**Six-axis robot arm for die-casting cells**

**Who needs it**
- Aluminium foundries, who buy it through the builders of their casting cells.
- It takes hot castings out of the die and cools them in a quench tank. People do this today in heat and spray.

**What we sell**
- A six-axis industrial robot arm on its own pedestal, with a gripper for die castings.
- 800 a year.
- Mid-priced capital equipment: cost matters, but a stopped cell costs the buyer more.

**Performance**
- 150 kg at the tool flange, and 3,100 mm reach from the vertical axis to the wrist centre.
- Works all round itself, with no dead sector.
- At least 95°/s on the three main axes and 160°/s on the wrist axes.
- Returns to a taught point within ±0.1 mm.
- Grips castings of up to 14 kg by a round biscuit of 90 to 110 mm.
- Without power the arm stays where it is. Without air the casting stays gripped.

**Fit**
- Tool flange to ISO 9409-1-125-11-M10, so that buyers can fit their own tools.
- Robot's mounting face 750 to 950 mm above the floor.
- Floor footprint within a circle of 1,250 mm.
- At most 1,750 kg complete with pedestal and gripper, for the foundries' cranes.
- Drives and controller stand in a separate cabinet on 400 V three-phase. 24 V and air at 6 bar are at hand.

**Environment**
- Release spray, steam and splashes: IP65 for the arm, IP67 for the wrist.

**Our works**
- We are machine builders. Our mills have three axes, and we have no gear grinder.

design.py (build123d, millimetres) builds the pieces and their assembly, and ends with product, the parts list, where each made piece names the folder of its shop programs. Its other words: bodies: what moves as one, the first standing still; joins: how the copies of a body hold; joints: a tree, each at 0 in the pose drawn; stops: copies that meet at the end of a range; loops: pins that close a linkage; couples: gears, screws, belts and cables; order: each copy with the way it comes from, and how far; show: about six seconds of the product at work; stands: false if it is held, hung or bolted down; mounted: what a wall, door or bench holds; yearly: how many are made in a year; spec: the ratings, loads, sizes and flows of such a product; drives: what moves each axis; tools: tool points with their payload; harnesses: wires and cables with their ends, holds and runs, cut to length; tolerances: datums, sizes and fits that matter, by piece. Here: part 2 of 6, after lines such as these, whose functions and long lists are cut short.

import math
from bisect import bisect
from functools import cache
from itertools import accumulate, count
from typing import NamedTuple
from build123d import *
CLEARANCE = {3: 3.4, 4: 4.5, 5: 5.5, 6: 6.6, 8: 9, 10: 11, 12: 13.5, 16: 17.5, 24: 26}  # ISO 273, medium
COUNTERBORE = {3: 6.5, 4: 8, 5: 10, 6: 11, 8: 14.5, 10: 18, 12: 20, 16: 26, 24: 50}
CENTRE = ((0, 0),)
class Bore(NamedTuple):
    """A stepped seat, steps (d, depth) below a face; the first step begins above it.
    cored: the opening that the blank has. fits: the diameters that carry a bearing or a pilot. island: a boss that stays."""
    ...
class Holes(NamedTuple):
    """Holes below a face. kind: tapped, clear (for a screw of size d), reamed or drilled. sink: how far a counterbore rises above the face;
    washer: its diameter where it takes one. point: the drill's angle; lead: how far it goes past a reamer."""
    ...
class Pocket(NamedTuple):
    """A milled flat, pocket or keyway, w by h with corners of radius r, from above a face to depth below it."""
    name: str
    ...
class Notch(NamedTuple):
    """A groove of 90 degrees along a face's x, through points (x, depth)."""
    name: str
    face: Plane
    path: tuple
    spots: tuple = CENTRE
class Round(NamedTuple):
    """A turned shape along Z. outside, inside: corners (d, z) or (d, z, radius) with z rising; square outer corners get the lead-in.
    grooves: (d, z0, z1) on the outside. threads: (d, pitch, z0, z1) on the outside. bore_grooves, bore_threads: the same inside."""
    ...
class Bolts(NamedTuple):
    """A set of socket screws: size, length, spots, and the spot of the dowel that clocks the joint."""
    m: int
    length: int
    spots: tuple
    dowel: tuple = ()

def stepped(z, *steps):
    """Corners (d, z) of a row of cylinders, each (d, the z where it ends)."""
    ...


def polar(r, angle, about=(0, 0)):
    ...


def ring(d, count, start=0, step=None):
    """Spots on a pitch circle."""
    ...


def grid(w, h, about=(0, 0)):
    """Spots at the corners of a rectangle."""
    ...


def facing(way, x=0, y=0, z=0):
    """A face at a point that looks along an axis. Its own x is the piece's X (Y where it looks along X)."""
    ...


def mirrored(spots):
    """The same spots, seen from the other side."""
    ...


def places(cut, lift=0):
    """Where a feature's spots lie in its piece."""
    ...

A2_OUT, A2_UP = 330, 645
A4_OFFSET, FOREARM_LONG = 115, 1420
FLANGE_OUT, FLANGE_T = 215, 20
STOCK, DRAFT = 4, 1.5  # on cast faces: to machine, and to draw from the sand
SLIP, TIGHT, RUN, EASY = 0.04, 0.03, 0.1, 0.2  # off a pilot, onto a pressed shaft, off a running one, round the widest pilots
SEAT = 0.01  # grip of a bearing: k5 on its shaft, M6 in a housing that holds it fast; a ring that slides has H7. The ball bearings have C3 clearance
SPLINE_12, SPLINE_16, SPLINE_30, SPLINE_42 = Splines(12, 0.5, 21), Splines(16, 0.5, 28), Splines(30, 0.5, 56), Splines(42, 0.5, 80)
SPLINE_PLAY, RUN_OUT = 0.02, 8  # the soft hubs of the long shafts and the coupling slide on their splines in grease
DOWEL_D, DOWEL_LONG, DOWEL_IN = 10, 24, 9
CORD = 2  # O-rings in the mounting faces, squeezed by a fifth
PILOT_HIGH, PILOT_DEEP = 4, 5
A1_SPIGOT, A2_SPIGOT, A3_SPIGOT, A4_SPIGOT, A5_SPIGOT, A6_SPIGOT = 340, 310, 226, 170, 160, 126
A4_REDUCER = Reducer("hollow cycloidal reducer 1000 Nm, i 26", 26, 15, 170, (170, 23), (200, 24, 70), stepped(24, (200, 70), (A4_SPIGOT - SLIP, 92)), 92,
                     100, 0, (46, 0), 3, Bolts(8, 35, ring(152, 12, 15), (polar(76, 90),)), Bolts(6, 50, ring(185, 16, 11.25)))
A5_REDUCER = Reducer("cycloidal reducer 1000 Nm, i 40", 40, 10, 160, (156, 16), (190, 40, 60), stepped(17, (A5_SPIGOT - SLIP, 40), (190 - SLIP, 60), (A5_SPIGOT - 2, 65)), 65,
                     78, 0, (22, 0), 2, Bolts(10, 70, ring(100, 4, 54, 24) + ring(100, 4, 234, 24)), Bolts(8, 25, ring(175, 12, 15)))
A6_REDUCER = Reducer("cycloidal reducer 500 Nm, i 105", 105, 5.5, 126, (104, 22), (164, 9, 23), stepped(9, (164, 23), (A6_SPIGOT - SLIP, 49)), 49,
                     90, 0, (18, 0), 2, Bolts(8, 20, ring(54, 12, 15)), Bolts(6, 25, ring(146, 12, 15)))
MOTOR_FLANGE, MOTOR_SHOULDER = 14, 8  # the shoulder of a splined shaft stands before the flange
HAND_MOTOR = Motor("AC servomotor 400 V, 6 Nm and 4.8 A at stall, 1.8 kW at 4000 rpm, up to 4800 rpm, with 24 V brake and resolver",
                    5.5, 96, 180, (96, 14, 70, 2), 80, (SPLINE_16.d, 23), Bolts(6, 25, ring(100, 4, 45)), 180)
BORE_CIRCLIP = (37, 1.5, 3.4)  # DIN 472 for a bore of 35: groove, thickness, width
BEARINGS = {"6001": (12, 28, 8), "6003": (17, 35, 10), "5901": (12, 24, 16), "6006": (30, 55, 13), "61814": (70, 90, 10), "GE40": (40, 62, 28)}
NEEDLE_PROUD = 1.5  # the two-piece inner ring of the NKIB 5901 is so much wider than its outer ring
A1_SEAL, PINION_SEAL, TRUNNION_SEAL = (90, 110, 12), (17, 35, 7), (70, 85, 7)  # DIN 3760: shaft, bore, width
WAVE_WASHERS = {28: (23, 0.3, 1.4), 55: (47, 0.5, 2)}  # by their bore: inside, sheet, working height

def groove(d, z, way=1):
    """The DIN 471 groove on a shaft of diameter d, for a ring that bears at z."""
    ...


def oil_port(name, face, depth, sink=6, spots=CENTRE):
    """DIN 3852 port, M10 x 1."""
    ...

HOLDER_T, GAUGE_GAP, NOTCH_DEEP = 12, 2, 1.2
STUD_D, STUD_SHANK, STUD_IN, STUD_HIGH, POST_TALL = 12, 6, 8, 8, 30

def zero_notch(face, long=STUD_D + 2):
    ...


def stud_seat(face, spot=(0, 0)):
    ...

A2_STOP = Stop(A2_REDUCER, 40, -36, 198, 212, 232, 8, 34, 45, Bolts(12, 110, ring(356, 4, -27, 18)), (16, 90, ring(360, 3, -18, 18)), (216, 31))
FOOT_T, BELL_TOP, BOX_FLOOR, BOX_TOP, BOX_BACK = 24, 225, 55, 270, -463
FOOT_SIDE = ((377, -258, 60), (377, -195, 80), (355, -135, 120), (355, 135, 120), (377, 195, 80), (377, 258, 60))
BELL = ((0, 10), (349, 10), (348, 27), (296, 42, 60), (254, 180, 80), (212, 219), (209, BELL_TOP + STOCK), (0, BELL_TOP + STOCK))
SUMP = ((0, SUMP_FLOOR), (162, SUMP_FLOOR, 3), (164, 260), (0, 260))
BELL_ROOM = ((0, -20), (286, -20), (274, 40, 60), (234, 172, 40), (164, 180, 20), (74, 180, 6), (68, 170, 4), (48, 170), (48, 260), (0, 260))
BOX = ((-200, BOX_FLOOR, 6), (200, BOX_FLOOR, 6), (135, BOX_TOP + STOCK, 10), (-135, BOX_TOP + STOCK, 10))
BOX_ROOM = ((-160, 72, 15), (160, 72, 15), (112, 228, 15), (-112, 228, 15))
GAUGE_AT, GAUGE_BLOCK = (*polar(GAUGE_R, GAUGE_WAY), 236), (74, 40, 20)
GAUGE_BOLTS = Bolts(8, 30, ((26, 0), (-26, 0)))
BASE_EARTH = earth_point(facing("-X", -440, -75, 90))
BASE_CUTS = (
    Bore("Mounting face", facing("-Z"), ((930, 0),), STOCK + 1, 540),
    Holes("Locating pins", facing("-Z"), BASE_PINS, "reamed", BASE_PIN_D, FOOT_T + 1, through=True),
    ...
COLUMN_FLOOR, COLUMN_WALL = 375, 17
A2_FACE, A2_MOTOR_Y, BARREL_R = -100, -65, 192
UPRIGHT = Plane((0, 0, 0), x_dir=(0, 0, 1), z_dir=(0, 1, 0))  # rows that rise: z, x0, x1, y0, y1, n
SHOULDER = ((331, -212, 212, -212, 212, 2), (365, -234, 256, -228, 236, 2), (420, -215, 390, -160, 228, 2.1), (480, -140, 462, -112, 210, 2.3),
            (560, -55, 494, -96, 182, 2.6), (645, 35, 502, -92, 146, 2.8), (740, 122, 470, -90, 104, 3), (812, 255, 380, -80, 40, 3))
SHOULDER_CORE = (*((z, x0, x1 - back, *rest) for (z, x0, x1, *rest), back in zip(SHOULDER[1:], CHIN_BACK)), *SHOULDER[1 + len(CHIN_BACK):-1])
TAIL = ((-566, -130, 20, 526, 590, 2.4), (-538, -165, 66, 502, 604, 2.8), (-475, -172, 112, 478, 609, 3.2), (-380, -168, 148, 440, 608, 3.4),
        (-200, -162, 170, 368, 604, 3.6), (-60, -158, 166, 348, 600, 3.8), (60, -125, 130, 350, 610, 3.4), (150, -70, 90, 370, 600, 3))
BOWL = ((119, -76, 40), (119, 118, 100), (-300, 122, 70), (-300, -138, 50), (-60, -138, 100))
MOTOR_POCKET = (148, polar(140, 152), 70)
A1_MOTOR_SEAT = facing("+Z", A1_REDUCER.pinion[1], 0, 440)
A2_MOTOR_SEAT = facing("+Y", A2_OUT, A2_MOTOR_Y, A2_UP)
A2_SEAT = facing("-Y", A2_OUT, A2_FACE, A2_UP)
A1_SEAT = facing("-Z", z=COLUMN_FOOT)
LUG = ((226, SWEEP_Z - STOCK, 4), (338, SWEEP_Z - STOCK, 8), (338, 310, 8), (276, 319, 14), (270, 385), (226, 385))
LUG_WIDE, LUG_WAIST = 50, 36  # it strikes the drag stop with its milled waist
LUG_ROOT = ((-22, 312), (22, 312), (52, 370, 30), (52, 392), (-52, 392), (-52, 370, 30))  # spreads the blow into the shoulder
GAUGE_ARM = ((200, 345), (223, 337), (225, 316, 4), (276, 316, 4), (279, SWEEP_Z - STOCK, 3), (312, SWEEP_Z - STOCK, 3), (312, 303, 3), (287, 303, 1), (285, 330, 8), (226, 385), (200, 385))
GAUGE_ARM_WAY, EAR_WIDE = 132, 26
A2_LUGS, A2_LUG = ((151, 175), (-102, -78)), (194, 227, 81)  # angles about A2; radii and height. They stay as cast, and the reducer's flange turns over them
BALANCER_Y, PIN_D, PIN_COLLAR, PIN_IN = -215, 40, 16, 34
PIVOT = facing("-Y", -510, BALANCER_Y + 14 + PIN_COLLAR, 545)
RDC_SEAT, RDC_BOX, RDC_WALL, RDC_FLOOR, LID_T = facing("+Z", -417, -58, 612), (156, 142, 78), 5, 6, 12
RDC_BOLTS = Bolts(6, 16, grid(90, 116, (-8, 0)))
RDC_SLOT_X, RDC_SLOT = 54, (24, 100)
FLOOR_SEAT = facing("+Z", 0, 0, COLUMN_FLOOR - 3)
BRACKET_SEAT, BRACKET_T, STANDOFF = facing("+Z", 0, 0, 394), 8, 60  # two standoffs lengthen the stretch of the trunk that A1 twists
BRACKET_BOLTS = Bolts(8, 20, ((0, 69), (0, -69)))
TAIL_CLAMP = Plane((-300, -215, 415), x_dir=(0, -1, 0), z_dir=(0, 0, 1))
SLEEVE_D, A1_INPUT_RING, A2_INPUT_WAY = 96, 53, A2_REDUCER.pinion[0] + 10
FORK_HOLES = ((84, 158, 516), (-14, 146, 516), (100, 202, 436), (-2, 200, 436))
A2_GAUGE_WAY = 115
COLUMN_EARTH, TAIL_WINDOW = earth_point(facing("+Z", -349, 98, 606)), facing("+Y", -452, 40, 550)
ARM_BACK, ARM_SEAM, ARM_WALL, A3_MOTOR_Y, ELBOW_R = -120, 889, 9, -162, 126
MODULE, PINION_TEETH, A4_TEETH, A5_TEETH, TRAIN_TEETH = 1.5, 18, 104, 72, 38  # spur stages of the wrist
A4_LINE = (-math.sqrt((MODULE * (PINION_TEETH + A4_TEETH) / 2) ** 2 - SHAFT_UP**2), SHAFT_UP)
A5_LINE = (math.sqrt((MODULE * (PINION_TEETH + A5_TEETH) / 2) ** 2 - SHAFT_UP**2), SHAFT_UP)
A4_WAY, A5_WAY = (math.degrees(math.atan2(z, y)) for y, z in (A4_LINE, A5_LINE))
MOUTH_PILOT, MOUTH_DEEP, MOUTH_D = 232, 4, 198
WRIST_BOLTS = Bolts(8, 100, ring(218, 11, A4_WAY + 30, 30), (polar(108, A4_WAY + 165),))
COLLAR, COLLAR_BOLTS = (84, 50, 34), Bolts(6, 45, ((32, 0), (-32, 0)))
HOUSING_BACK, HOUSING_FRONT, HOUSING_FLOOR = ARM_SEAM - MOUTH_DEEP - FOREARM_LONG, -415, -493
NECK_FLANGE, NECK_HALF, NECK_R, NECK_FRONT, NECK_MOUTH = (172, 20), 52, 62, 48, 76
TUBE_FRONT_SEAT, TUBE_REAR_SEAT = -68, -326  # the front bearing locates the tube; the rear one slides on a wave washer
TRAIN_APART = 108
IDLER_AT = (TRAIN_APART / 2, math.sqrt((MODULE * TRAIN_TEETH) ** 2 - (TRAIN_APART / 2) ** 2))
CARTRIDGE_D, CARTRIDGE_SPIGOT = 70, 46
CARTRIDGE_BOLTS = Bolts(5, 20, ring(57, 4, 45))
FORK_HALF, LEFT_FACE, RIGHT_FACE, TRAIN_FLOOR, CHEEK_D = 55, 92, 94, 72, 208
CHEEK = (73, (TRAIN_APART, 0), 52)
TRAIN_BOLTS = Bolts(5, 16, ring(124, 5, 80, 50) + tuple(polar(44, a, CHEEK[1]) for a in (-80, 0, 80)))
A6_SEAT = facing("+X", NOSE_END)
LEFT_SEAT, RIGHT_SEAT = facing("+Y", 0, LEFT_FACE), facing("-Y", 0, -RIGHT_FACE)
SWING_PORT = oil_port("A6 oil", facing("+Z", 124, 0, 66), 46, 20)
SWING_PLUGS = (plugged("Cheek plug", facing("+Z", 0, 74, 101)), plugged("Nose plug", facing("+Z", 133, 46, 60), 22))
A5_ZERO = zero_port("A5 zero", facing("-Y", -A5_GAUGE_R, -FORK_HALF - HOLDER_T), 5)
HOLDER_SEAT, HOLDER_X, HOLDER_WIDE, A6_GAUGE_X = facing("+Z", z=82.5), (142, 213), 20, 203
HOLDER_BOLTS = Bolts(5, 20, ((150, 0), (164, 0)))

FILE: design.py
SWING_CUTS = (
    Bore("A5 seat", LEFT_SEAT, ((216, 0), (A5_SPIGOT, LEFT_FACE - NECK_HALF + 2)), STOCK + 1, 120, fits=(A5_SPIGOT,)),
    Holes("A5 case", LEFT_SEAT, A5_REDUCER.case_bolts.spots, "tapped", 8, 18),
    Pocket("Cover face", facing("-Y", 44, -RIGHT_FACE), 260, 170, 25, STOCK + 1),
    Bore("Trunnion bearing", RIGHT_SEAT, ((98, RIGHT_FACE - TRAIN_FLOOR), (90 - SEAT, RIGHT_FACE - TRAIN_FLOOR + 10), (TRUNNION_SEAL[1], 41)), 0, 72, fits=(90 - SEAT, TRUNNION_SEAL[1])),
    Bore("Cartridge seat", RIGHT_SEAT, ((CARTRIDGE_D + 0.6, RIGHT_FACE - NECK_HALF), (CARTRIDGE_SPIGOT, 84)), spots=(CHEEK[1],), fits=(CARTRIDGE_SPIGOT,)),
    Bore("Idler room", RIGHT_SEAT, ((66, RIGHT_FACE - TRAIN_FLOOR),), spots=(IDLER_AT,)),
    Holes("Idler stud", facing("-Y", 0, -TRAIN_FLOOR), (IDLER_AT,), "reamed", 12, TRAIN_FLOOR - FORK_HALF, through=True),
    Holes("Cartridge", facing("-Y", TRAIN_APART, -NECK_HALF), CARTRIDGE_BOLTS.spots, "tapped", 5, 9),
    Holes("Cover", RIGHT_SEAT, TRAIN_BOLTS.spots, "tapped", 5, 12),
    Bore("A6 seat", A6_SEAT, ((184, 0), (A6_SPIGOT, 27), (52, 72)), STOCK + 1, 40, fits=(A6_SPIGOT,)),
    Holes("A6 case", A6_SEAT, A6_REDUCER.case_bolts.spots, "tapped", 6, 13),
    SWING_PORT,
    *SWING_PLUGS,
    A5_ZERO,
    Pocket("Holder slot", HOLDER_SEAT, 52, HOLDER_WIDE + EASY, 5, 5, spots=((161, 0),)),
    Holes("Gauge holder", HOLDER_SEAT, HOLDER_BOLTS.spots, "tapped", 5, 10),
)

# ---------------------------------------------------------------- Wrist drive line
ALONG, AGAINST, LEFT, RIGHT = (facing(way).location for way in ("+X", "-X", "+Y", "-Y"))
BACKLASH = 0.1
GEAR_WIDE, A5_GEAR_X, A4_GEAR_X = 15, -488, -465
HOUSING = Round((*stepped(HOUSING_BACK, (MOUTH_PILOT - EASY, HOUSING_BACK + MOUTH_DEEP + 0.3)), (242, HOUSING_BACK + MOUTH_DEEP + 0.3), (242, -450, 60), (206, HOUSING_FRONT)),
                stepped(HOUSING_BACK, (HAND_MOTOR.pilot, HOUSING_BACK + PILOT_DEEP), (48, HOUSING_FLOOR), (120, A4_GEAR_X - 4), (A4_SPIGOT, HOUSING_FRONT)))
HOUSING_REAR = facing("-Z", z=HOUSING_BACK)
PINION_REAR, PINION_SHOULDER = -525, {"A4": A4_GEAR_X - 6, "A5": A5_GEAR_X - 6}  # the outer faces of each pinion's two bearings
# Each pinion runs in a steel liner, between its shoulder and a circlip. The liner keeps its grip in the aluminium up to 130 C.
# Pressing it in closes its bore, which is turned that much larger: the outer rings then have their usual grip, and the bearings keep their clearance
LINER_D, LINER_MOUTH, LINER_SHOULDER, LINER_CLOSES = 42, 32, 2, 0.03
LINER_BORE = BEARINGS["6003"][1] - SEAT + LINER_CLOSES
LINER_GROOVE = (BORE_CIRCLIP[0], PINION_REAR - BORE_CIRCLIP[1] - 0.2, PINION_REAR - 0.1)
A4_LINER, A5_LINER = (Round(stepped(HOUSING_BACK, (LINER_D + 2 * TIGHT, z + LINER_SHOULDER)), stepped(HOUSING_BACK, (LINER_BORE, z), (LINER_MOUTH, z + LINER_SHOULDER)),
                            bore_grooves=(LINER_GROOVE,)) for z in PINION_SHOULDER.values())
WRIST_HOLES = Holes("Forearm screws", facing("+Z", z=HOUSING_BACK + 83), WRIST_BOLTS.spots, "clear", 8, 83, 37, washer=16)
PORT_TILT = 18
HOUSING_PORT = oil_port("A4 oil", Plane(Rot(0, 0, -PORT_TILT) * facing("+Y", 0, 111, -443).location), 28, 9)
HOUSING_CUTS = (
    Bore("A4 liner", HOUSING_REAR, ((LINER_D, PINION_SHOULDER["A4"] + LINER_SHOULDER - HOUSING_BACK), (LINER_MOUTH, 88)), spots=mirrored((A4_LINE,)), fits=(LINER_D,)),
    Bore("A5 liner", HOUSING_REAR, ((LINER_D, PINION_SHOULDER["A5"] + LINER_SHOULDER - HOUSING_BACK), (LINER_MOUTH, 67)), spots=mirrored((A5_LINE,)), fits=(LINER_D,)),
    Holes("A6 motor", HOUSING_REAR, mirrored(ring(100, 4, A5_WAY + 45)), "tapped", 6, 14),
    Holes("Dowel", HOUSING_REAR, mirrored(WRIST_BOLTS.dowel), "reamed", DOWEL_D, DOWEL_IN + 1),
    WRIST_HOLES,
    Bore("Screw notches", WRIST_HOLES.face, ((WRIST_HOLES.counterbore, 0),), 26, spots=ring(236, 11, A4_WAY + 30, 30)),
    Pocket("Lever notches", HOUSING_REAR, 40, 16, 6, 0, 10, ring(250, 2, 90)),
    Pocket("Lever notches", HOUSING_REAR, 16, 40, 6, 0, 10, ring(250, 2)),
    Holes("A4 case", facing("+Z", z=HOUSING_FRONT), A4_REDUCER.case_bolts.spots, "tapped", 6, 14),
    HOUSING_PORT,
)


def tip(teeth):
    return MODULE * (teeth + 2)


def end_thread(way, z):
    """The thread in a shaft's end, for the screw that clamps a gear to it."""
    return Holes("End screw", facing(way, z=z), CENTRE, "tapped", END_SCREW.m, END_SCREW.length - 1)


PINION_SPLINE = (-565, -549)


def pinion(gear_x):
    return Round(stepped(PINION_SPLINE[0], (SPLINE_16.tip, PINION_SPLINE[1] + RUN_OUT), (17 + SEAT, gear_x - 6), (22, gear_x - 1), (tip(PINION_TEETH), gear_x + GEAR_WIDE + 1)),
                 grooves=(SPLINE_16.run_out(PINION_SPLINE[1], 1), groove(17, PINION_REAR, -1)))


A4_PINION, A5_PINION = pinion(A4_GEAR_X), pinion(A5_GEAR_X)
A4_SPACER, A5_SPACER = (Round(stepped(PINION_REAR + 10, (22, z - 10)), stepped(PINION_REAR + 10, (17.2, z - 10))) for z in PINION_SHOULDER.values())
A4_GEAR = Round(stepped(0, (tip(A4_TEETH), GEAR_WIDE)), stepped(0, (SPLINE_42.bore, GEAR_WIDE)))
A5_GEAR = Round(stepped(0, (tip(A5_TEETH), GEAR_WIDE)), stepped(0, (SPLINE_30.bore, GEAR_WIDE)))
# The long shafts run at 4,800 rpm and would whirl at 6,600. Each has a thinner neck beside the A6 motor. Tube, neck and hubs centre each other by turned sockets;
# the weldment is straightened on its splines, faced to length and balanced, and floats 1.2 each way between the shoulders of motor and pinion
SHAFT_D, SHAFT_BORE, SHAFT_SOCKET, SHAFT_LAP = 40, 33, 34.5, 30
SHAFT_NECK_D, SHAFT_NECK_BORE, SHAFT_NECK_SOCKET, SHAFT_NECK_LONG = 35, 30, 31, 210
HUB_LONG, FRONT_FLANGE, REAR_FLANGE, FUNNEL, END_PLAY = 30, 12, 4, 4, 0.5
SHAFT_ENDS = (ARM_BACK - FOREARM_LONG + MOTOR_SHOULDER - 0.5, PINION_SPLINE[1] + RUN_OUT + 1.5)  # the shoulders of motor and pinion stand in the hubs' funnels
SHAFT_LONG = SHAFT_ENDS[1] - SHAFT_ENDS[0] - FRONT_FLANGE - SHAFT_NECK_LONG + SHAFT_LAP - REAR_FLANGE
SHAFT_TUBE = Round(stepped(0, (SHAFT_D, SHAFT_LONG)), stepped(0, (SHAFT_SOCKET, SHAFT_LAP), (SHAFT_BORE, SHAFT_LONG - SHAFT_LAP), (SHAFT_SOCKET, SHAFT_LONG)))
SHAFT_NECK = Round((*stepped(0, (SHAFT_NECK_D, SHAFT_NECK_LONG - SHAFT_LAP), (SHAFT_SOCKET - SEAT, SHAFT_NECK_LONG - 1)), (SHAFT_SOCKET - 0.5, SHAFT_NECK_LONG)),
                   stepped(0, (SHAFT_NECK_SOCKET, HUB_LONG - FRONT_FLANGE + 1), (SHAFT_NECK_BORE, SHAFT_NECK_LONG)))
HUB_BORE = ((SPLINE_16.bore + 2 * FUNNEL, 0), *stepped(FUNNEL, (SPLINE_16.bore, HUB_LONG)))
SHAFT_HUB = Round(stepped(0, (SHAFT_NECK_D, FRONT_FLANGE), (SHAFT_NECK_SOCKET - SEAT, HUB_LONG)), HUB_BORE)
REAR_HUB = Round(stepped(0, (SHAFT_D, REAR_FLANGE), (SHAFT_SOCKET - SEAT, HUB_LONG)), HUB_BORE)
COUPLING = Round(*(stepped(HOUSING_BACK + MOTOR_SHOULDER + END_PLAY, (d, -493)) for d in (28, SPLINE_16.bore)))


class Bevel(NamedTuple):
    """A straight mitre gear with its apex at the origin. hub: (d, z of its dish, z of its back)."""
    teeth: int
    face: float
    bore: float
    hub: tuple
    module: float = 2.5

    @property
    def cone(self):
        return self.module * self.teeth / math.sqrt(2)

    def point(self, height, share=1):
        """(r, z) of a point at a height over the pitch cone, at a share of the way from apex to heel."""
        return share * (self.cone + height) / math.sqrt(2), share * (self.cone - height) / math.sqrt(2)

    def flank(self):
        """(half the gap, height) from root to tip, at the heel."""
        involute = lambda r: math.tan(a := math.acos(min(1, self.cone * math.cos(math.radians(20)) / r))) - a
        half = lambda r: (math.pi * self.module / 4 + 0.3 * BACKLASH) / self.cone + involute(r) - involute(self.cone)
        points = [(r * math.sin(half(r)), r * math.cos(half(r)) - self.cone) for r in (self.cone + k * self.module for k in (-0.55, -0.15, 0.25, 0.65, 1.1))]
        return [(points[0][0] - 0.1, -1.25 * self.module), *points]

    def blank(self):
        toe, top, root = 1 - self.face / self.cone, 0.85 * self.module, -1.4 * self.module
        dz = lambda height, share=1: (round(2 * self.point(height, share)[0], 2), round(self.point(height, share)[1], 2))
        hub, dish, back = self.hub
        rim = dz(root)[1] + 1
        return Round((dz(top, toe), dz(top), (dz(top)[0], rim), (hub, rim), (hub, back)), stepped(dz(top, toe)[1], (2 * math.floor(dz(root, toe)[0] / 2), dish), (self.bore, back)))


LARGE_BEVEL, SMALL_BEVEL = Bevel(28, 10, SPLINE_30.bore, (38, 32, 46)), Bevel(16, 7, SPLINE_12.bore, (18, 16, 31))
# Shims, in steps of 0.05, move each bevel by up to 0.4 each way to set its mesh. An end screw draws a small bevel against its shim, however thick;
# a large bevel lies between two shims, of which one gains what the other gives up
BEVEL_SHIM, LARGE_SHIM, END_SCREW = 1, 0.5, Bolts(5, 12, CENTRE)
SMALL_BACK, LARGE_FRONT = SMALL_BEVEL.hub[2] + BEVEL_SHIM, LARGE_BEVEL.hub[1] - LARGE_SHIM
SMALL_END, LARGE_END = SMALL_BEVEL.hub[1] + 1, LARGE_FRONT - 4  # where their shafts end
SMALL_RUN_OUT = 6
SMALL_SPLINE = (SMALL_END, SMALL_BACK - BEVEL_SHIM / 2 - SMALL_RUN_OUT)
TUBE_BACK, TUBE_BORE = A5_GEAR_X - 4, 18
NEEDLE_SEAT = -SMALL_BACK - BEARINGS["5901"][2]
TUBE_SPLINES = ((TUBE_BACK, A5_GEAR_X + GEAR_WIDE + 5), (-45, -LARGE_END))
A5_TUBE = Round(stepped(TUBE_BACK, (SPLINE_30.tip, -342), (30 + SEAT, TUBE_REAR_SEAT), (36, TUBE_FRONT_SEAT), (30 + SEAT, -50), (SPLINE_30.tip, -LARGE_END)),
                stepped(TUBE_BACK, (TUBE_BORE, NEEDLE_SEAT), (24 - SEAT, -LARGE_END)),
                (groove(30, A5_GEAR_X, -1), groove(30, A5_GEAR_X + GEAR_WIDE), SPLINE_30.run_out(TUBE_SPLINES[0][1], 1), groove(30, TUBE_REAR_SEAT - 13, -1),
                 SPLINE_30.run_out(TUBE_SPLINES[1][0], -1), groove(30, -LARGE_FRONT)))
BEVEL_SPACER = Round(*(stepped(TUBE_FRONT_SEAT + 13 + LARGE_SHIM, (d, -LARGE_BEVEL.hub[2])) for d in (38, 30 + RUN)))
A6_SPLINES = ((-511.5, -501), (-SMALL_SPLINE[1], -SMALL_END))
A6_SHAFT = Round(stepped(A6_SPLINES[0][0], (SPLINE_16.tip, A6_SPLINES[0][1] + RUN_OUT), (16, NEEDLE_SEAT - NEEDLE_PROUD), (12 + SEAT, A6_SPLINES[1][0] - SMALL_RUN_OUT), (SPLINE_12.tip, -SMALL_END)),
                 grooves=(SPLINE_16.run_out(A6_SPLINES[0][1], 1), SPLINE_12.run_out(A6_SPLINES[1][0], -1, SMALL_RUN_OUT)))
A6_END, A6_INPUT_END = end_thread("+Z", -SMALL_END), end_thread("+Z", FLANGE_OUT - FLANGE_T - TRAIN_APART - SMALL_END)
TRAIN_WIDE, TRAIN_HUB = 12, 2
TRAIN_TOP = TRAIN_FLOOR + TRAIN_HUB + TRAIN_WIDE
CROSS_BEARINGS = (SMALL_BACK, TRAIN_FLOOR - 8)
TRAIN_SPLINE = (TRAIN_FLOOR - 0.5 + SMALL_RUN_OUT, TRAIN_TOP - 0.5)  # seat and shaft end short, so that the screw clamps gear and bearing
CROSS_SHAFT = Round(stepped(SMALL_END, (SPLINE_12.tip, SMALL_SPLINE[1] + SMALL_RUN_OUT), (12 + SEAT, SMALL_BACK + 8), (16, TRAIN_FLOOR - 8), (12 + SEAT, TRAIN_SPLINE[0] - SMALL_RUN_OUT),
                            (SPLINE_12.tip, TRAIN_SPLINE[1])), grooves=(SPLINE_12.run_out(SMALL_SPLINE[1], 1, SMALL_RUN_OUT), SPLINE_12.run_out(TRAIN_SPLINE[0], -1, SMALL_RUN_OUT)))
CROSS_ENDS = (end_thread("-Z", SMALL_END), end_thread("+Z", TRAIN_SPLINE[1]))
CARTRIDGE = Round(stepped(SMALL_BACK, (CARTRIDGE_SPIGOT - SLIP, NECK_HALF), (CARTRIDGE_D + SEAT, TRAIN_FLOOR)),
                  stepped(SMALL_BACK, (28, SMALL_BACK + 8), (23, TRAIN_FLOOR - 8 - WAVE_WASHERS[28][2]), (28, TRAIN_FLOOR)))  # the outer bearing slides on a wave washer
CARTRIDGE_HOLES = Holes("Screws", facing("+Z", z=TRAIN_FLOOR - 7), CARTRIDGE_BOLTS.spots, "clear", 5, 13, 7)
TRAIN_GEAR = Round(stepped(TRAIN_FLOOR, (18, TRAIN_FLOOR + TRAIN_HUB), (tip(TRAIN_TEETH), TRAIN_TOP)), stepped(TRAIN_FLOOR, (SPLINE_12.bore, TRAIN_TOP)))
IDLER = Round(stepped(TRAIN_FLOOR + TRAIN_HUB, (tip(TRAIN_TEETH), TRAIN_TOP)), stepped(TRAIN_FLOOR + TRAIN_HUB, (23, TRAIN_TOP - 8), (28 - SEAT, TRAIN_TOP)))
IDLER_STUD = Round(stepped(FORK_HALF + 1, (12 + TIGHT, TRAIN_FLOOR), (16, TRAIN_TOP - 8), (12 + SEAT, TRAIN_TOP + 3)), grooves=(groove(12, TRAIN_TOP),))
GASKET_T, SQUEEZED, TRAIN_COVER_T = 1, 0.8, 10
TRAIN_COVER_HOLES = Holes("Screws", facing("+Z", z=TRAIN_COVER_T - 4), TRAIN_BOLTS.spots, "clear", 5, TRAIN_COVER_T - 4, 4)
TRAIN_PORTS = oil_port("Train oil", facing("+Z", z=TRAIN_COVER_T), TRAIN_COVER_T, 0, ring(78, 2, 90))  # to fill and to drain
DOME_SEAT = NECK_HALF + A5_REDUCER.flange[2]
DOME_CORD = 3  # an O-ring round the reducer's flange, which the dome's rebate presses onto the cheek
DOME_RING = 190 + DOME_CORD
DOME = Round(((CHEEK_D, LEFT_FACE + 0.5), (CHEEK_D, 152, 40), (70, 160)),
             (*stepped(LEFT_FACE + 0.5, (198, LEFT_FACE + 2.3), (190, DOME_SEAT)), (162, DOME_SEAT), (162, 132), (120, 148), (10, 148), (10, 160)))
DOME_BOLTS = Bolts(5, 30, ring(175, 4))
DOME_HOLES = Holes("Screws", facing("+Z", z=DOME_SEAT + 20), DOME_BOLTS.spots, "clear", 5, 20, 20)

# Tool flange: ISO 9409-1-125-11-M10, pilot 160 h8, centring bore 80 H7, pin hole 10 H7
FLANGE_BORE, FLANGE_SEAT = 80, FLANGE_T - PILOT_HIGH
FLANGE_RING = 30  # the flange's floor and this O-ring round the input's head close the A6 oil room
FLANGE = Round(stepped(0, (160 - SLIP, FLANGE_T)),
               stepped(0, (FLANGE_BORE, 9), (0, 12), (24, FLANGE_SEAT - 0.75 * CORD), (FLANGE_RING + CORD, FLANGE_SEAT), (A6_REDUCER.pilot, FLANGE_T)))
TOOL_BOLTS = Bolts(10, 45, ring(125, 6, 30), (polar(62.5, 0),))
FLANGE_HOLES = Holes("A6 carrier", facing("-Z", z=9), A6_REDUCER.carrier_bolts.spots, "clear", 8, 7)
FLANGE_PIN = Holes("Carrier pin", FLANGE_HOLES.face, ((0, 35),), "reamed", 6, 7, through=True)
A6_NOTCH = zero_notch(Plane((80, 0, FLANGE_T / 2), x_dir=(0, 0, 1), z_dir=(1, 0, 0)), FLANGE_T + 2)
FLANGE_CUTS = (FLANGE_HOLES, FLANGE_PIN, Holes("Tool", facing("-Z"), ring(125, 11, 30, 30), "tapped", 10, FLANGE_T, through=True),
               Holes("Tool pin", facing("-Z"), TOOL_BOLTS.dowel, "reamed", DOWEL_D, FLANGE_T, through=True))

# ---------------------------------------------------------------- Counterbalance (along Z from the rear pivot; the rod from its eye)
# Oil on the rod's side stands at 145 bar with the link arm upright. Lowering it drives 0.28 l into the accumulator: 220 bar at rest, where it takes 4.6 kN m off A2,
# 300 bar after a fast stroke, and 343 if it is 55 C warm as well. A disc bursts at 400, should it be overfilled. The other side breathes through a filter.
# The eyes stand 595 to 912 apart over A2's range, 920 where the buffer touches and 931 where it is squeezed home. The collar would meet the gland at 936, with the seal still in the bore.
EYE_R, EYE_T, EYE_SHANK, EYE_WIDE, STUD_LONG, EYE_BORE = 42, 28, 68, 40, 23, BEARINGS["GE40"][1] - TIGHT
EYE_CUTS = (Bore("Bearing seat", facing("+Z", z=EYE_T), ((EYE_BORE, EYE_T + 0.5),), fits=(EYE_BORE,)), Holes("Rod", facing("+X", EYE_SHANK, 0, EYE_T / 2), CENTRE, "tapped", 20, STUD_LONG + 3, fine=1.5))
PIN_HEAD = PIN_COLLAR + EYE_T
PIN = Round(stepped(-PIN_IN, (PIN_D - SLIP, PIN_HEAD), (47, PIN_HEAD + 6)), stepped(-PIN_IN, (CLEARANCE[10], PIN_HEAD - 4), (COUNTERBORE[10], PIN_HEAD + 6)))
THRUST_RING = Round(stepped(0, (47, PIN_COLLAR)), stepped(0, (PIN_D + 0.2, PIN_COLLAR)))
CYLINDER_D, CYLINDER_BORE, CYLINDER_ENDS, ROD_D = 65, 42, (78, 448), 25  # bore and rod
ROD_GROUND = ROD_D - 0.07  # f7 with its chrome
GLAND_D, BARREL_END_D, CAP_RIM = 50, 56, 98
HEAD_Z, HEAD_R, FLASK_OUT, LOBE_R, OIL_Z = (430, 470), 50, 100, 26, 455
# The head is welded on; the cap is screwed on, so that the tube is open at both ends for the hone
BARREL = Round(stepped(CYLINDER_ENDS[0], (BARREL_END_D, CAP_RIM + 0.5), (CYLINDER_D, HEAD_Z[0]), (BARREL_END_D - RUN, CYLINDER_ENDS[1])),
               ((CYLINDER_BORE + 3, CYLINDER_ENDS[0]), *stepped(CYLINDER_ENDS[0] + 3, (CYLINDER_BORE, CYLINDER_ENDS[1] - 3)), (CYLINDER_BORE + 3, CYLINDER_ENDS[1])),
               ((BARREL_END_D - 2.4, CAP_RIM - 2.5, CAP_RIM + 0.5),), ((BARREL_END_D, 1.5, CYLINDER_ENDS[0], CAP_RIM - 2.5),))
CAP = Round(stepped(EYE_SHANK - STUD_LONG, (20, EYE_SHANK), (CYLINDER_D, CAP_RIM)), ((0, CYLINDER_ENDS[0]), *stepped(CYLINDER_ENDS[0], (BARREL_END_D, CAP_RIM))),
            ((17.6, EYE_SHANK - 3, EYE_SHANK),), ((20, 1.5, EYE_SHANK - STUD_LONG, EYE_SHANK - 3),),
            ((BARREL_END_D + 0.5, CYLINDER_ENDS[0], CYLINDER_ENDS[0] + 4),), ((BARREL_END_D, 1.5, CYLINDER_ENDS[0] + 4, CAP_RIM),))
CAP_VENT = Holes("Breather", facing("-Z", z=EYE_SHANK), ((0, -20),), "tapped", 5, CYLINDER_ENDS[0] - EYE_SHANK, through=True)
GLAND_BOLTS = Bolts(8, 25, ring(74, 6, 30))
GAUGE_PORT = Holes("Gauge", facing("+X", FLASK_OUT + LOBE_R - 2, 0, OIL_Z), CENTRE, "tapped", 10, 11, 3, fine=1)
FILL_PORT = oil_port("Filling valve", facing("-X", 2 - HEAD_R, 0, OIL_Z), 24, 3)
BURST_PORT = oil_port("Bursting disc", facing("+Z", FLASK_OUT, 0, HEAD_Z[1]), HEAD_Z[1] - OIL_Z + 3, 0)
HEAD_CUTS = (Bore("Gland seat", facing("+Z", z=HEAD_Z[1]), ((GLAND_D, HEAD_Z[1] - CYLINDER_ENDS[1] - 0.2),), fits=(GLAND_D,)),
             Holes("Gland", facing("+Z", z=HEAD_Z[1]), GLAND_BOLTS.spots, "tapped", 8, 16),
             Bore("Tube socket", facing("-Z", z=HEAD_Z[0]), ((BARREL_END_D, CYLINDER_ENDS[1] - HEAD_Z[0] + 0.5),)),
             Holes("Accumulator", facing("-Z", FLASK_OUT, 0, HEAD_Z[0]), CENTRE, "tapped", 16, 18, fine=1.5),
             GAUGE_PORT, Holes("Oil way", GAUGE_PORT.face, CENTRE, "drilled", 8.5, 100, through=True), FILL_PORT, BURST_PORT)
ROD_SEAL, ROD_BUSH, WIPER = (35, 460, 467), (28, 472, 487), (35, 488, 494)  # outside, from, to
GLAND = Round(stepped(ROD_SEAL[1], (GLAND_D - SLIP, HEAD_Z[1]), (92, 482), (44, 494)),
              stepped(ROD_SEAL[1], ROD_SEAL[::2], (ROD_D + EASY, ROD_BUSH[1]), (ROD_BUSH[0], WIPER[1]), WIPER[::2]), ((45.2, 464, 468),))
GLAND_HOLES = Holes("Screws", facing("+Z", z=482), GLAND_BOLTS.spots, "clear", 8, 12)
PISTON_Z = (-514, -476)
# Housings to ISO 10766 and ISO 5597. The split guide ring springs into its groove; the seal bears on the land between the two, and the collar closes its housing
GUIDE_GROOVE, SEAL_GROOVE = (CYLINDER_BORE - 3.1, -510, -506), (CYLINDER_BORE - 10, -500, -492)
PISTON_D, GUIDE_SPLIT = CYLINDER_BORE - 0.3, 2
SEAL_LAND = ((PISTON_D, SEAL_GROOVE[1] - 0.2), (PISTON_D - 0.4, SEAL_GROOVE[1]))  # its edge is only broken, to keep the gap behind the seal small
PISTON = Round(((PISTON_D, PISTON_Z[0]), *SEAL_LAND, *stepped(SEAL_GROOVE[1], SEAL_GROOVE[::2])), stepped(PISTON_Z[0], (20, SEAL_GROOVE[2])), (GUIDE_GROOVE,))
PISTON_COLLAR = Round(*(stepped(SEAL_GROOVE[2], (d, PISTON_Z[1])) for d in (CYLINDER_BORE - 1, 20 + RUN)))
ROD = Round(stepped(PISTON_Z[0] + 2, (20, PISTON_Z[1]), (ROD_GROUND, -EYE_SHANK), (20, STUD_LONG - EYE_SHANK)), (),
            ((17.6, PISTON_Z[1] - 3, PISTON_Z[1]), (17.6, -EYE_SHANK, 3 - EYE_SHANK)), ((20, 1.5, PISTON_Z[0] + 2, PISTON_Z[1] - 3), (20, 1.5, 3 - EYE_SHANK, STUD_LONG - EYE_SHANK)))
FLASK_D, FLASK_LONG, FLASK_NECK = 126, 140, 8
GAITER_CUFFS, GAITER_FOLDS, GAITER_T = ((46, 471, 482), (ROD_D / 2, 518, 526)), 14, 0.6
GAITER_R = ((60, 24), (24, 15))  # first and last fold, outside and inside. It draws out to a straight cone of 450, whose slim end passes over the A2 reducer

# ---------------------------------------------------------------- Gauges, cable way, electronics box
GAUGE_PIN_D, SPRING_Z, SPRING_D, SPRING_WIRE, SPRING_FREE = 4, (4, 16), 6, 0.5, 17  # the spring holds the pin back, clear of the other link
ZERO = Round(stepped(-9, (10, 0), (16, 10), (12, 20)), stepped(-9, (GAUGE_PIN_D, SPRING_Z[0]), (8, 20)), ((8.4, -2.5, 0), (10.4, 10, 12.5)), ((10, 1, -9, -2.5), (12, 1, 12.5, 20)))
GAUGE_PIN = Round(((0.6, -12.6), *stepped(-10.6, (GAUGE_PIN_D - 0.02, 19))), grooves=((3.2, -9.7, -9), (3.2, SPRING_Z[1] - 0.1, SPRING_Z[1] + 0.6)))
NOTCH_STUD, NOTCH_POST = (Round(stepped(-STUD_IN, (STUD_SHANK + TIGHT, 0), (STUD_D, high))) for high in (STUD_HIGH, POST_TALL))
GAUGE_HOLES = Holes("Screws", facing("+Z", z=GAUGE_BLOCK[2]), GAUGE_BOLTS.spots, "clear", 8, GAUGE_BLOCK[2])
GAUGE_CUTS = (GAUGE_HOLES, stud_seat(GAUGE_HOLES.face))
CENTRE_BORE, CENTRE_RIM, CENTRE_SEAT = 82, 6, SLEEVE_D + 2 * TIGHT  # the centre tube turns with the column, and is the inner wall of the A1 oil room
CENTRE_TUBE = Round(((A1_SEAL[0] - 4, -202), *stepped(-196, (A1_SEAL[0], -166), (A1_SEAL[0] + 1, -33), (CENTRE_SEAT, 0), (108, CENTRE_RIM))), stepped(-202, (CENTRE_BORE, CENTRE_RIM)),
                    ((SLEEVE_D - 1.6 * CORD, -12, -9.4),))
SLEEVE_TOP = BRACKET_SEAT.origin.Z + STANDOFF - FLOOR_SEAT.origin.Z - 1.5  # the cable bracket keeps it in, should the plastic lose its grip
SLEEVE = Round(stepped(-206, (CENTRE_BORE - 0.5, -27), (CENTRE_BORE + 0.08, CENTRE_RIM), (100, SLEEVE_TOP)), ((78, -206), *stepped(-196, (72, SLEEVE_TOP))))
BRACKET = ((44, 28, 10), (13, 82, 10), (-13, 82, 10), (-44, 28, 10), (-44, -28, 10), (-13, -82, 10), (13, -82, 10), (44, -28, 10))
BRACKET_THREADS = tuple(spot[::-1] for spot in COLLAR_BOLTS.spots)
RDC_CORNER, RDC_ROOM_R = 10, 22
LID_BOLTS = Bolts(4, 16, grid(142, 128))
BOARD_SIDE, BOARD_T, BOARD_X, BOARD_HOLES, POST_HIGH = 104, 1.6, -14, grid(92, 92), 10
RDC_WAYS = tuple(13 * (k - 3) for k in range(7))  # where the cables rise to the board
RDC_TOP, RDC_INSIDE = facing("+Z", z=RDC_BOX[2]), facing("+Z", z=RDC_FLOOR)
RDC_HOLES = Holes("Screws", RDC_INSIDE, RDC_BOLTS.spots, "clear", 6, RDC_FLOOR)
POST_HOLES = Holes("Board posts", facing("+Z", BOARD_X, 0, RDC_FLOOR), BOARD_HOLES, "tapped", 3, RDC_FLOOR, through=True)
SERVICE_PORTS = Holes("Service ports", facing("+Y", 0, RDC_BOX[1] / 2, 34), ((5, 0), (-36, 0)), "tapped", 20, RDC_WALL, fine=1.5, through=True)
RDC_ROOM = (RDC_BOX[0] - 2 * RDC_WALL, RDC_BOX[1] - 2 * RDC_WALL, RDC_ROOM_R)
RDC_CUTS = (Pocket("Room", RDC_TOP, *RDC_ROOM, 0, RDC_BOX[2] - RDC_FLOOR), Holes("Lid", RDC_TOP, LID_BOLTS.spots, "tapped", 4, 11),
            Pocket("Cable entry", facing("-Z", RDC_SLOT_X), *RDC_SLOT, 6, 0, RDC_FLOOR + 0.5), RDC_HOLES._replace(face=facing("-Z")),
            POST_HOLES._replace(face=facing("-Z", BOARD_X)), SERVICE_PORTS)
LID_HOLES = Holes("Screws", facing("+Z", z=LID_T - 5), LID_BOLTS.spots, "clear", 4, LID_T - 5, 5)
LID_CUTS = (Pocket("Room", facing("-Z"), *RDC_ROOM, 0, LID_T - 5), LID_HOLES)

# ---------------------------------------------------------------- Gripper (z up from the flange's face, X along its jaws' axis)
# Three jaws close from 126 to 79 across, each with 680 N at 6 bar. Their teeth bite the biscuit and hold some 800 N, six times a casting of 14 kg;
# a check valve in each cylinder keeps the grip if the air fails. Each jaw finds the biscuit by itself, so that the die isn't strained.
ADAPTER_T = 45
ADAPTER = Round(stepped(-ADAPTER_T, (200, 0), (FLANGE_BORE - SLIP, 5)), stepped(-ADAPTER_T, (68, 5)))
HANGER_BOLTS = Bolts(10, 35, grid(110, 120), ring(164, 2))
ADAPTER_HOLES = Holes("Flange screws", facing("-Z", z=-30), TOOL_BOLTS.spots, "clear", 10, 30, 15)
ADAPTER_CUTS = (ADAPTER_HOLES, Holes("Bracket", facing("-Z", z=-ADAPTER_T), HANGER_BOLTS.spots, "tapped", 10, 24),
                Holes("Pin", facing("+Z"), TOOL_BOLTS.dowel, "reamed", DOWEL_D, DOWEL_LONG - DOWEL_IN + 1),
                Holes("Bracket pins", facing("-Z", z=-ADAPTER_T), HANGER_BOLTS.dowel, "reamed", DOWEL_D, DOWEL_IN + 1))
HANGER_T, SIDE_T, FRONT_T, HANGER_HALF, FRONT_X, HANGER_END = 15, 8, 12, 77, 20, -465
HANGER_TOP = -ADAPTER_T - HANGER_T
HANGER = ((-116, -94, 8), (100, -94, 30), (100, 94, 30), (-116, 94, 8))
SIDE = ((-113, HANGER_TOP), (-113, -110, 3), (-125, -114, 3), (-125, -186, 3), (-113, -190, 3), (-113, HANGER_END, 6),
        (FRONT_X - 12, HANGER_END, 4), (FRONT_X - 12, HANGER_END - 26, 7), (FRONT_X + 4, HANGER_END - 26, 7), (FRONT_X + 4, -110, 20), (45, HANGER_TOP))
STRAP, STRAP_AT = (40, 60, 4), (0, -378)
GRIP_Z, GRIP_HUB_LONG, STAR_T, STAR_R, STAR_WIDE, STAR_PILOT = -365, 105, 15, 240, 58, 80
JAW_WAYS = (60, 180, 300)
HUB_BOLTS = Bolts(10, 35, ring(112, 6, 30))
GRIP_HUB = Round(stepped(-5, (STAR_PILOT - 0.4, 0), (140, GRIP_HUB_LONG), (STAR_PILOT - 0.4, GRIP_HUB_LONG + 5)), stepped(-5, (64, GRIP_HUB_LONG + 5)),
                 tuple((134, z, z + 3) for z in (16, 54)))
GRIP_HUB_CUTS = tuple(Holes("Screws", face, HUB_BOLTS.spots, "tapped", 10, 26) for face in (facing("-Z"), facing("+Z", z=GRIP_HUB_LONG)))
RAM_SIDE, RAM_X, RAM_BORE, RAM_ROD, STROKE = 56, (135, 235), 40, 16, 25
RAM_BOLTS = Bolts(6, 70, grid(84, 38, (sum(RAM_X) / 2, 0)))
RAM_PORTS = ((158, 38), (212, 38))
JAW = ((120, -18), (120, 18), (68, 18), (62, 13), (66, 0, 6), (62, -13), (68, -18))
RAIL_X, RAIL, CARRIAGE, CARRIAGE_X, JAW_HIGH = (42, 134), (15, 10), (58.8, 32, 16), 100, 34  # miniature profile rail, size 15 with a long carriage
RAIL_BOLTS, JAW_BOLTS = Bolts(4, 16, ((48, 0), (88, 0), (128, 0))), Bolts(3, 30, grid(25, 25, (CARRIAGE_X, 0)))
JAW_HOLES = Holes("Carriage", facing("+Z", z=26.5), JAW_BOLTS.spots, "clear", 3, 26.5, JAW_HIGH - 26.5)
JAW_CUTS = (Holes("Rod", facing("+X", JAW[0][0], 0, RAM_SIDE / 2 - CARRIAGE[2]), CENTRE, "tapped", 12, 20), JAW_HOLES,
            Notch("Teeth", facing("-X", JAW[3][0]), ((-19.5, -0.8), (0, 5.2), (19.5, -0.8)), tuple((0, -3 - 3.5 * k) for k in range(9))))
VALVE_Z, VALVE = -150, (110, 100, 76)
VALVE_BOLTS = Bolts(6, 20, grid(130, 70))
VALVE_PORTS = tuple((x, -VALVE[1] / 2, z) for x, z in ((0, 24), (42, 24), (-42, 58), (-42, 24), (0, 58), (42, 58)))
AIR_INLET, VALVE_SOCKET = (facing("-X", -VALVE[0] / 2 - 10, y, 50) for y in (-20, 20))

# ---------------------------------------------------------------- Modelling helpers
def section(x, y0, y1, z0, z1, n, parting):
    """The outline across X at x, y0 to y1 wide and z0 to z1 high; n is 2 for an ellipse and 6 for nearly a rectangle. It has draft from the parting."""
    y, half, mid, edges = (y0 + y1) / 2, (y1 - y0) / 2, (z0 + z1) / 2 if parting is None else parting, []
    for high in (z1 - mid, z0 - mid):
        lean = 0 if parting is None else abs(high) * math.tan(math.radians(DRAFT))
        turns = [k * math.pi / 200 for k in range(201)]
        rise = [math.sin(t) ** (2 / n) if 0 < k < 200 else 0 for k, t in enumerate(turns)]
        fine = [complex(y + (half - lean * r) * math.copysign(abs(math.cos(t)) ** (2 / n), math.cos(t)), mid + high * r) for t, r in zip(turns, rise)]
        run = [0, *accumulate(abs(b - a) for a, b in zip(fine, fine[1:]))]
        spots = [(bisect(run, s := run[-1] * k / 12) - 1, s) for k in range(1, 12)]
        points = [fine[0], *(fine[i] + (fine[i + 1] - fine[i]) * (s - run[i]) / (run[i + 1] - run[i]) for i, s in spots), fine[-1]]
        ways = [Vector(0, -lean, way * high).normalized() * (run[-1] / 12) for way in (1, -1)]
        edges.append(Edge.make_spline([Vector(x, p.real, p.imag) for p in points], ways, parameters=list(range(13)), scale=False))
    return Wire(edges)


def even(rows, count=20):
    """Rows at even steps, on curves that pass through the given ones and never overshoot them."""
    steps = [math.hypot(b[0] - a[0], max(abs(v - u) for u, v in zip(a[1:5], b[1:5]))) for a, b in zip(rows, rows[1:])]
    rates = [[(v - u) / h for u, v in zip(a, b)] for a, b, h in zip(rows, rows[1:], steps)]
    slopes = [rates[0], *([2 * p * q / (p + q) if p * q > 0 else 0 for p, q in zip(a, b)] for a, b in zip(rates, rates[1:])), rates[-1]]
    out = []
    for i in range(count):
        s, k = i * sum(steps) / (count - 1), 0
        while k < len(steps) - 1 and s > steps[k]:
            s, k = s - steps[k], k + 1
        t, h = s / steps[k], steps[k]
        out.append([(1 + 2 * t) * (1 - t) ** 2 * a + t * (1 - t) ** 2 * h * p + t * t * (3 - 2 * t) * b + t * t * (t - 1) * h * q
                    for a, b, p, q in zip(rows[k], rows[k + 1], slopes[k], slopes[k + 1])])
    return out


def body(rows, wall=0, at=Plane.XY, parting=None, ruled=False):
    """A smooth solid through rows (x, y0, y1, z0, z1, n); with wall, the room inside it."""
    rows = [(x, y0 + wall, y1 - wall, z0 + wall, z1 - wall, n) for x, y0, y1, z0, z1, n in rows]
    return Solid.make_loft([at * section(*r, parting) for r in even(rows)], ruled)


def blended(first, *others):
    """Solids joined with a fillet where they meet; each of the others is (solid, radius)."""
    for other, radius in others:
        both = first + other
        first = both.fillet(radius, new_edges(first, other, combined=both))
    return first


def outline(corners):
    """A face through corners (x, y) or (x, y, radius)."""
    with BuildSketch() as flat:
        points = [c[:2] for c in corners]
        turn = sum(a[0] * b[1] - a[1] * b[0] for a, b in zip(points, points[1:] + points[:1]))
        Polygon(*(points if turn > 0 else points[::-1]), align=None)
        for x, y, *radius in corners:
            if radius:
                fillet(flat.vertices().sort_by_distance((x, y, 0))[0], radius[0])
    return flat.sketch


def revolved(corners, at=Plane.XY):
    """Corners (r, z) or (r, z, radius), revolved about the normal of a plane."""
    return Solid.revolve(Plane.XZ * outline(corners).face(), 360, Axis.Z).moved(at.location)


def prism(flat, at, z0, z1):
    """A sketch, extruded from z0 to z1 along the normal of a plane."""
    return Solid.extrude(at.offset(z0) * flat.face(), at.z_dir * (z1 - z0))


def drum(at, d, z0, z1, spot=(0, 0)):
    """A cylinder from z0 to z1 along the normal of a plane."""
    return Solid.make_cylinder(d / 2, abs(z1 - z0), Plane(at.from_local_coords((*spot, min(z0, z1))), at.x_dir, at.z_dir))


def drop(r0, spot, r1):
    """The outline round a circle at the origin and another at spot."""
    way, spread = math.degrees(math.atan2(spot[1], spot[0])), math.degrees(math.acos((r0 - r1) / math.hypot(*spot)))
    big = [polar(r0, way + a) for a in (spread, 180, -spread)]
    small = [polar(r1, way + a, spot) for a in (-spread, 0, spread)]
    with BuildSketch() as flat:
        with BuildLine():
            ThreePointArc(*big)
            Line(big[2], small[0])
            ThreePointArc(*small)
            Line(small[2], big[0])
        make_face()
    return flat.sketch


def sector(r0, r1, a0, a1):
    """The outline between two radii and two angles."""
    with BuildSketch() as flat:
        with BuildLine():
            arcs = [CenterArc((0, 0), r, a0, a1 - a0) for r in (r0, r1)]
            for end in (0, 1):
                Line(arcs[0] @ end, arcs[1] @ end)
        make_face()
    return flat.sketch


def cutters(cuts):
    """The solids that a list of bores, holes, pockets and notches takes away."""
    solids = []
    for cut in cuts:
        if isinstance(cut, Pocket):
            w, h = cut.w / 2, cut.h / 2
            flat = drop(h, (2 * (w - h), 0), h).moved(Pos(h - w, 0)) if cut.r == h else outline([(-w, -h, cut.r), (w, -h, cut.r), (w, h, cut.r), (-w, h, cut.r)])
            one = prism(flat, Plane.XY, -cut.depth, cut.above)
        elif isinstance(cut, Notch):
            one = Solid.make_loft([Wire.make_polygon([(x, 0, -deep), (x, 1.7, 1.7 - deep), (x, -1.7, 1.7 - deep)]) for x, deep in cut.path], ruled=True)
        else:
            one = revolved(cut.profile())
        solids += [one.moved(place) for place in places(cut)]
    return solids


def machined(blank, cuts):
    """A blank with its bores, holes and pockets."""
    with BuildPart() as piece:
        add(blank)
        if cuts:
            add(cutters(cuts), mode=Mode.SUBTRACT)
    return piece.part


# ---------------------------------------------------------------- Castings
def slab(w, h, r, about=(0, 0)):
    return outline([(x, y, r) for x, y in grid(w, h, about)])


def stop_lug(seat, lug, span, hub):
    """A buttress beside a reducer, on a root that spreads into the hub."""
    r0, r1, high = lug
    root = outline((polar(hub, span[0] - 16), polar(r1 - 1, span[0] - 1), polar(r1, sum(span) / 2), polar(r1 - 1, span[1] + 1), polar(hub, span[1] + 16)))
    return [prism(root, seat, -46, -2), prism(sector(r0, r1 - 2, *span), seat, -10, high)]


def gauge_ear(seat, stop, way, hub):
    """An ear that reaches up beside a reducer's carrier and holds a gauge cartridge."""
    r0, r1, top = stop.gear.plate[0] / 2 + 5, stop.notch[0], stop.z - STUD_HIGH - GAUGE_GAP
    back = top - HOLDER_T - 3
    side = outline(((hub, -3), (r0, -3, 2), (r0, top, 2), (r1 + 13, top, 3), (r1 + 13, back, 3), (r1 - 11, back, 2), (r1 - 11, -16, 6), (hub, -40)))
    return prism(side, Plane(seat.location * Rot(0, 0, way) * Plane.XZ.location), -EAR_WIDE / 2, EAR_WIDE / 2)


@cache
def base_skin():
    foot = [(*polar(math.hypot(x, y), math.degrees(math.atan2(y, x)) + side), r) for side in (0, 90, 180, 270) for x, y, r in FOOT_SIDE]
    box, bell = prism(outline(BOX), Plane.YZ, BOX_BACK - STOCK, -110) - drum(Plane.XY, 434, 200, 300), revolved(BELL)
    with BuildPart() as skin:
        add([box, bell])
        fillet([edge for edge in new_edges(box, bell, combined=skin.part) if (edge @ 0.5).Z < 200], 12)
        add(revolved(SUMP), mode=Mode.SUBTRACT)
        extrude(outline(foot).moved(Pos(0, 0, -STOCK)), FOOT_T + STOCK, taper=DRAFT)
        add(prism(slab(80, 66, 8, (GAUGE_AT[0], GAUGE_AT[1] - 11)), Plane.XY, 192, GAUGE_AT[2] + STOCK))
        for spot in grid(270, 630):
            extrude(slab(40, 110, 19, spot).moved(Pos(0, 0, FOOT_T - 4)), 60, taper=-2 * DRAFT, mode=Mode.SUBTRACT)
    return skin.part


@cache
def base_casting():
    with BuildPart() as base:
        add(base_skin())
        add(revolved(BELL_ROOM), mode=Mode.SUBTRACT)
        add(prism(outline(BOX_ROOM), Plane.YZ, BOX_BACK - 20, -280), mode=Mode.SUBTRACT)
        add(prism(outline(BOX_ROOM), Plane.YZ, -290, -150) - [revolved(BELL), drum(Plane.XY, 474, 150, 300)], mode=Mode.SUBTRACT)
        add(prism(slab(190, 104, 14, (0, 124)), Plane.YZ, -290, -150), mode=Mode.SUBTRACT)  # cable way
        add(prism(slab(72, 186, 20, (-322, 0)), Plane.XY, 200, 300), mode=Mode.SUBTRACT)  # hand hole
        add(prism(slab(22, 32, 10, (0, 5)), BASE_EARTH.face, -28, 3))
    return base.part


def make_base():
    return machined(base_casting(), BASE_CUTS)


@cache
def column_skin():
    axis = facing("+Y", A2_OUT, 0, A2_UP)
    with BuildPart() as skin:
        add(blended(body(SHOULDER, at=UPRIGHT), (body(TAIL), 70)))
        add(drum(A2_SEAT, 2 * BARREL_R + 12, STOCK - 1, 100), mode=Mode.SUBTRACT)
        add(revolved(((0, A2_FACE - STOCK), (BARREL_R, A2_FACE - STOCK), (BARREL_R, 78, 42), (0, 78)), axis))
        add(prism(outline(LUG), Plane.XZ, -LUG_WIDE / 2, LUG_WIDE / 2))
        add(prism(outline(LUG_ROOT), Plane.YZ, LUG[0][0] + 1, LUG[4][0] - 1))
        add(prism(outline(GAUGE_ARM), Plane.XZ.rotated((0, 0, GAUGE_ARM_WAY)), -EAR_WIDE / 2, EAR_WIDE / 2))
        for span in A2_LUGS:
            add(stop_lug(A2_SEAT, A2_LUG, span, 170))
        add(gauge_ear(A2_SEAT, A2_STOP, A2_GAUGE_WAY, BARREL_R - 6))
        add(drum(COLUMN_EARTH.face, 30, -22, 3))
        add(revolved(((0, -70), (44, -70), (42, STOCK), (0, STOCK)), PIVOT))
        add(prism(slab(RDC_BOX[0] + 6, RDC_BOX[1] + 6, 14), RDC_SEAT, -45, STOCK))
        add(prism(slab(150, 80, 10, (-57, 0)), TAIL_CLAMP, -22, -1))
        add(prism(slab(32, 76, 6), TAIL_CLAMP, -10, STOCK))
        add(prism(slab(60, 70, 10, (-90, 0)), TAIL_CLAMP, -10, 40))
    return skin.part


@cache
def column_casting():
    r0, tip, r1 = MOTOR_POCKET
    with BuildPart() as room:
        add(body(SHOULDER_CORE, COLUMN_WALL + 4, UPRIGHT))
        add(body(TAIL[1:-1], COLUMN_WALL))
        add(drum(Plane.XY, 1400, 300, COLUMN_FLOOR), mode=Mode.SUBTRACT)
        add(prism(drop(r0 + 15, tip, r1 + 15), A2_MOTOR_SEAT, -80, 400), mode=Mode.SUBTRACT)
        add(drum(A2_MOTOR_SEAT, 2 * BARREL_R + 20, -90, -2), mode=Mode.SUBTRACT)
        add([drum(facing("+Y", *at), 44, -34, 60) for at in FORK_HOLES], mode=Mode.SUBTRACT)
        add([drum(PIVOT, 76, -66, 0), drum(COLUMN_EARTH.face, 26, -26, 0)], mode=Mode.SUBTRACT)
    with BuildPart() as column:
        add(column_skin())
        add(room.part, mode=Mode.SUBTRACT)
        add(prism(outline(BOWL), Plane.XY, 545, 900), mode=Mode.SUBTRACT)
        add(drum(Plane.XY, 232, COLUMN_FLOOR, 560), mode=Mode.SUBTRACT)
        add(prism(drop(r0, tip, r1), A2_MOTOR_SEAT, STOCK, 400), mode=Mode.SUBTRACT)
        add(prism(drop(r0 + 12, tip, r1 + 12), A2_MOTOR_SEAT, 90, 400) - Pos(0, -3) * column_skin(), mode=Mode.SUBTRACT)  # the pocket's rim
        add(prism(slab(180, 180, 18), A1_MOTOR_SEAT, -72, STOCK) & column_skin())
        add([drum(BRACKET_SEAT, 22, -26, 0, spot) for spot in BRACKET_BOLTS.spots])
        add([prism(slab(76, 104, 24, (-12, 640)), Plane.YZ, 100, 215),  # way of the A2 cables
             drum(A1_MOTOR_SEAT, 120, -60, 10),
             drum(A1_MOTOR_SEAT, 42, -120, 0),
             drum(A1_SEAT, 88, -60, 10),
             drum(A2_SEAT, A2_INPUT_WAY - 10, -60, 10),
             prism(slab(RDC_SLOT[0] + 14, RDC_SLOT[1] + 2, 12, (RDC_SLOT_X, 0)), RDC_SEAT, -60, 10),
             prism(slab(130, 80, 30, (-272, 462)), Plane.XZ, 80, 190),  # way out for the arm's conduit
             prism(slab(70, 56, 14), TAIL_WINDOW, 0, 120)], mode=Mode.SUBTRACT)
    return column.part
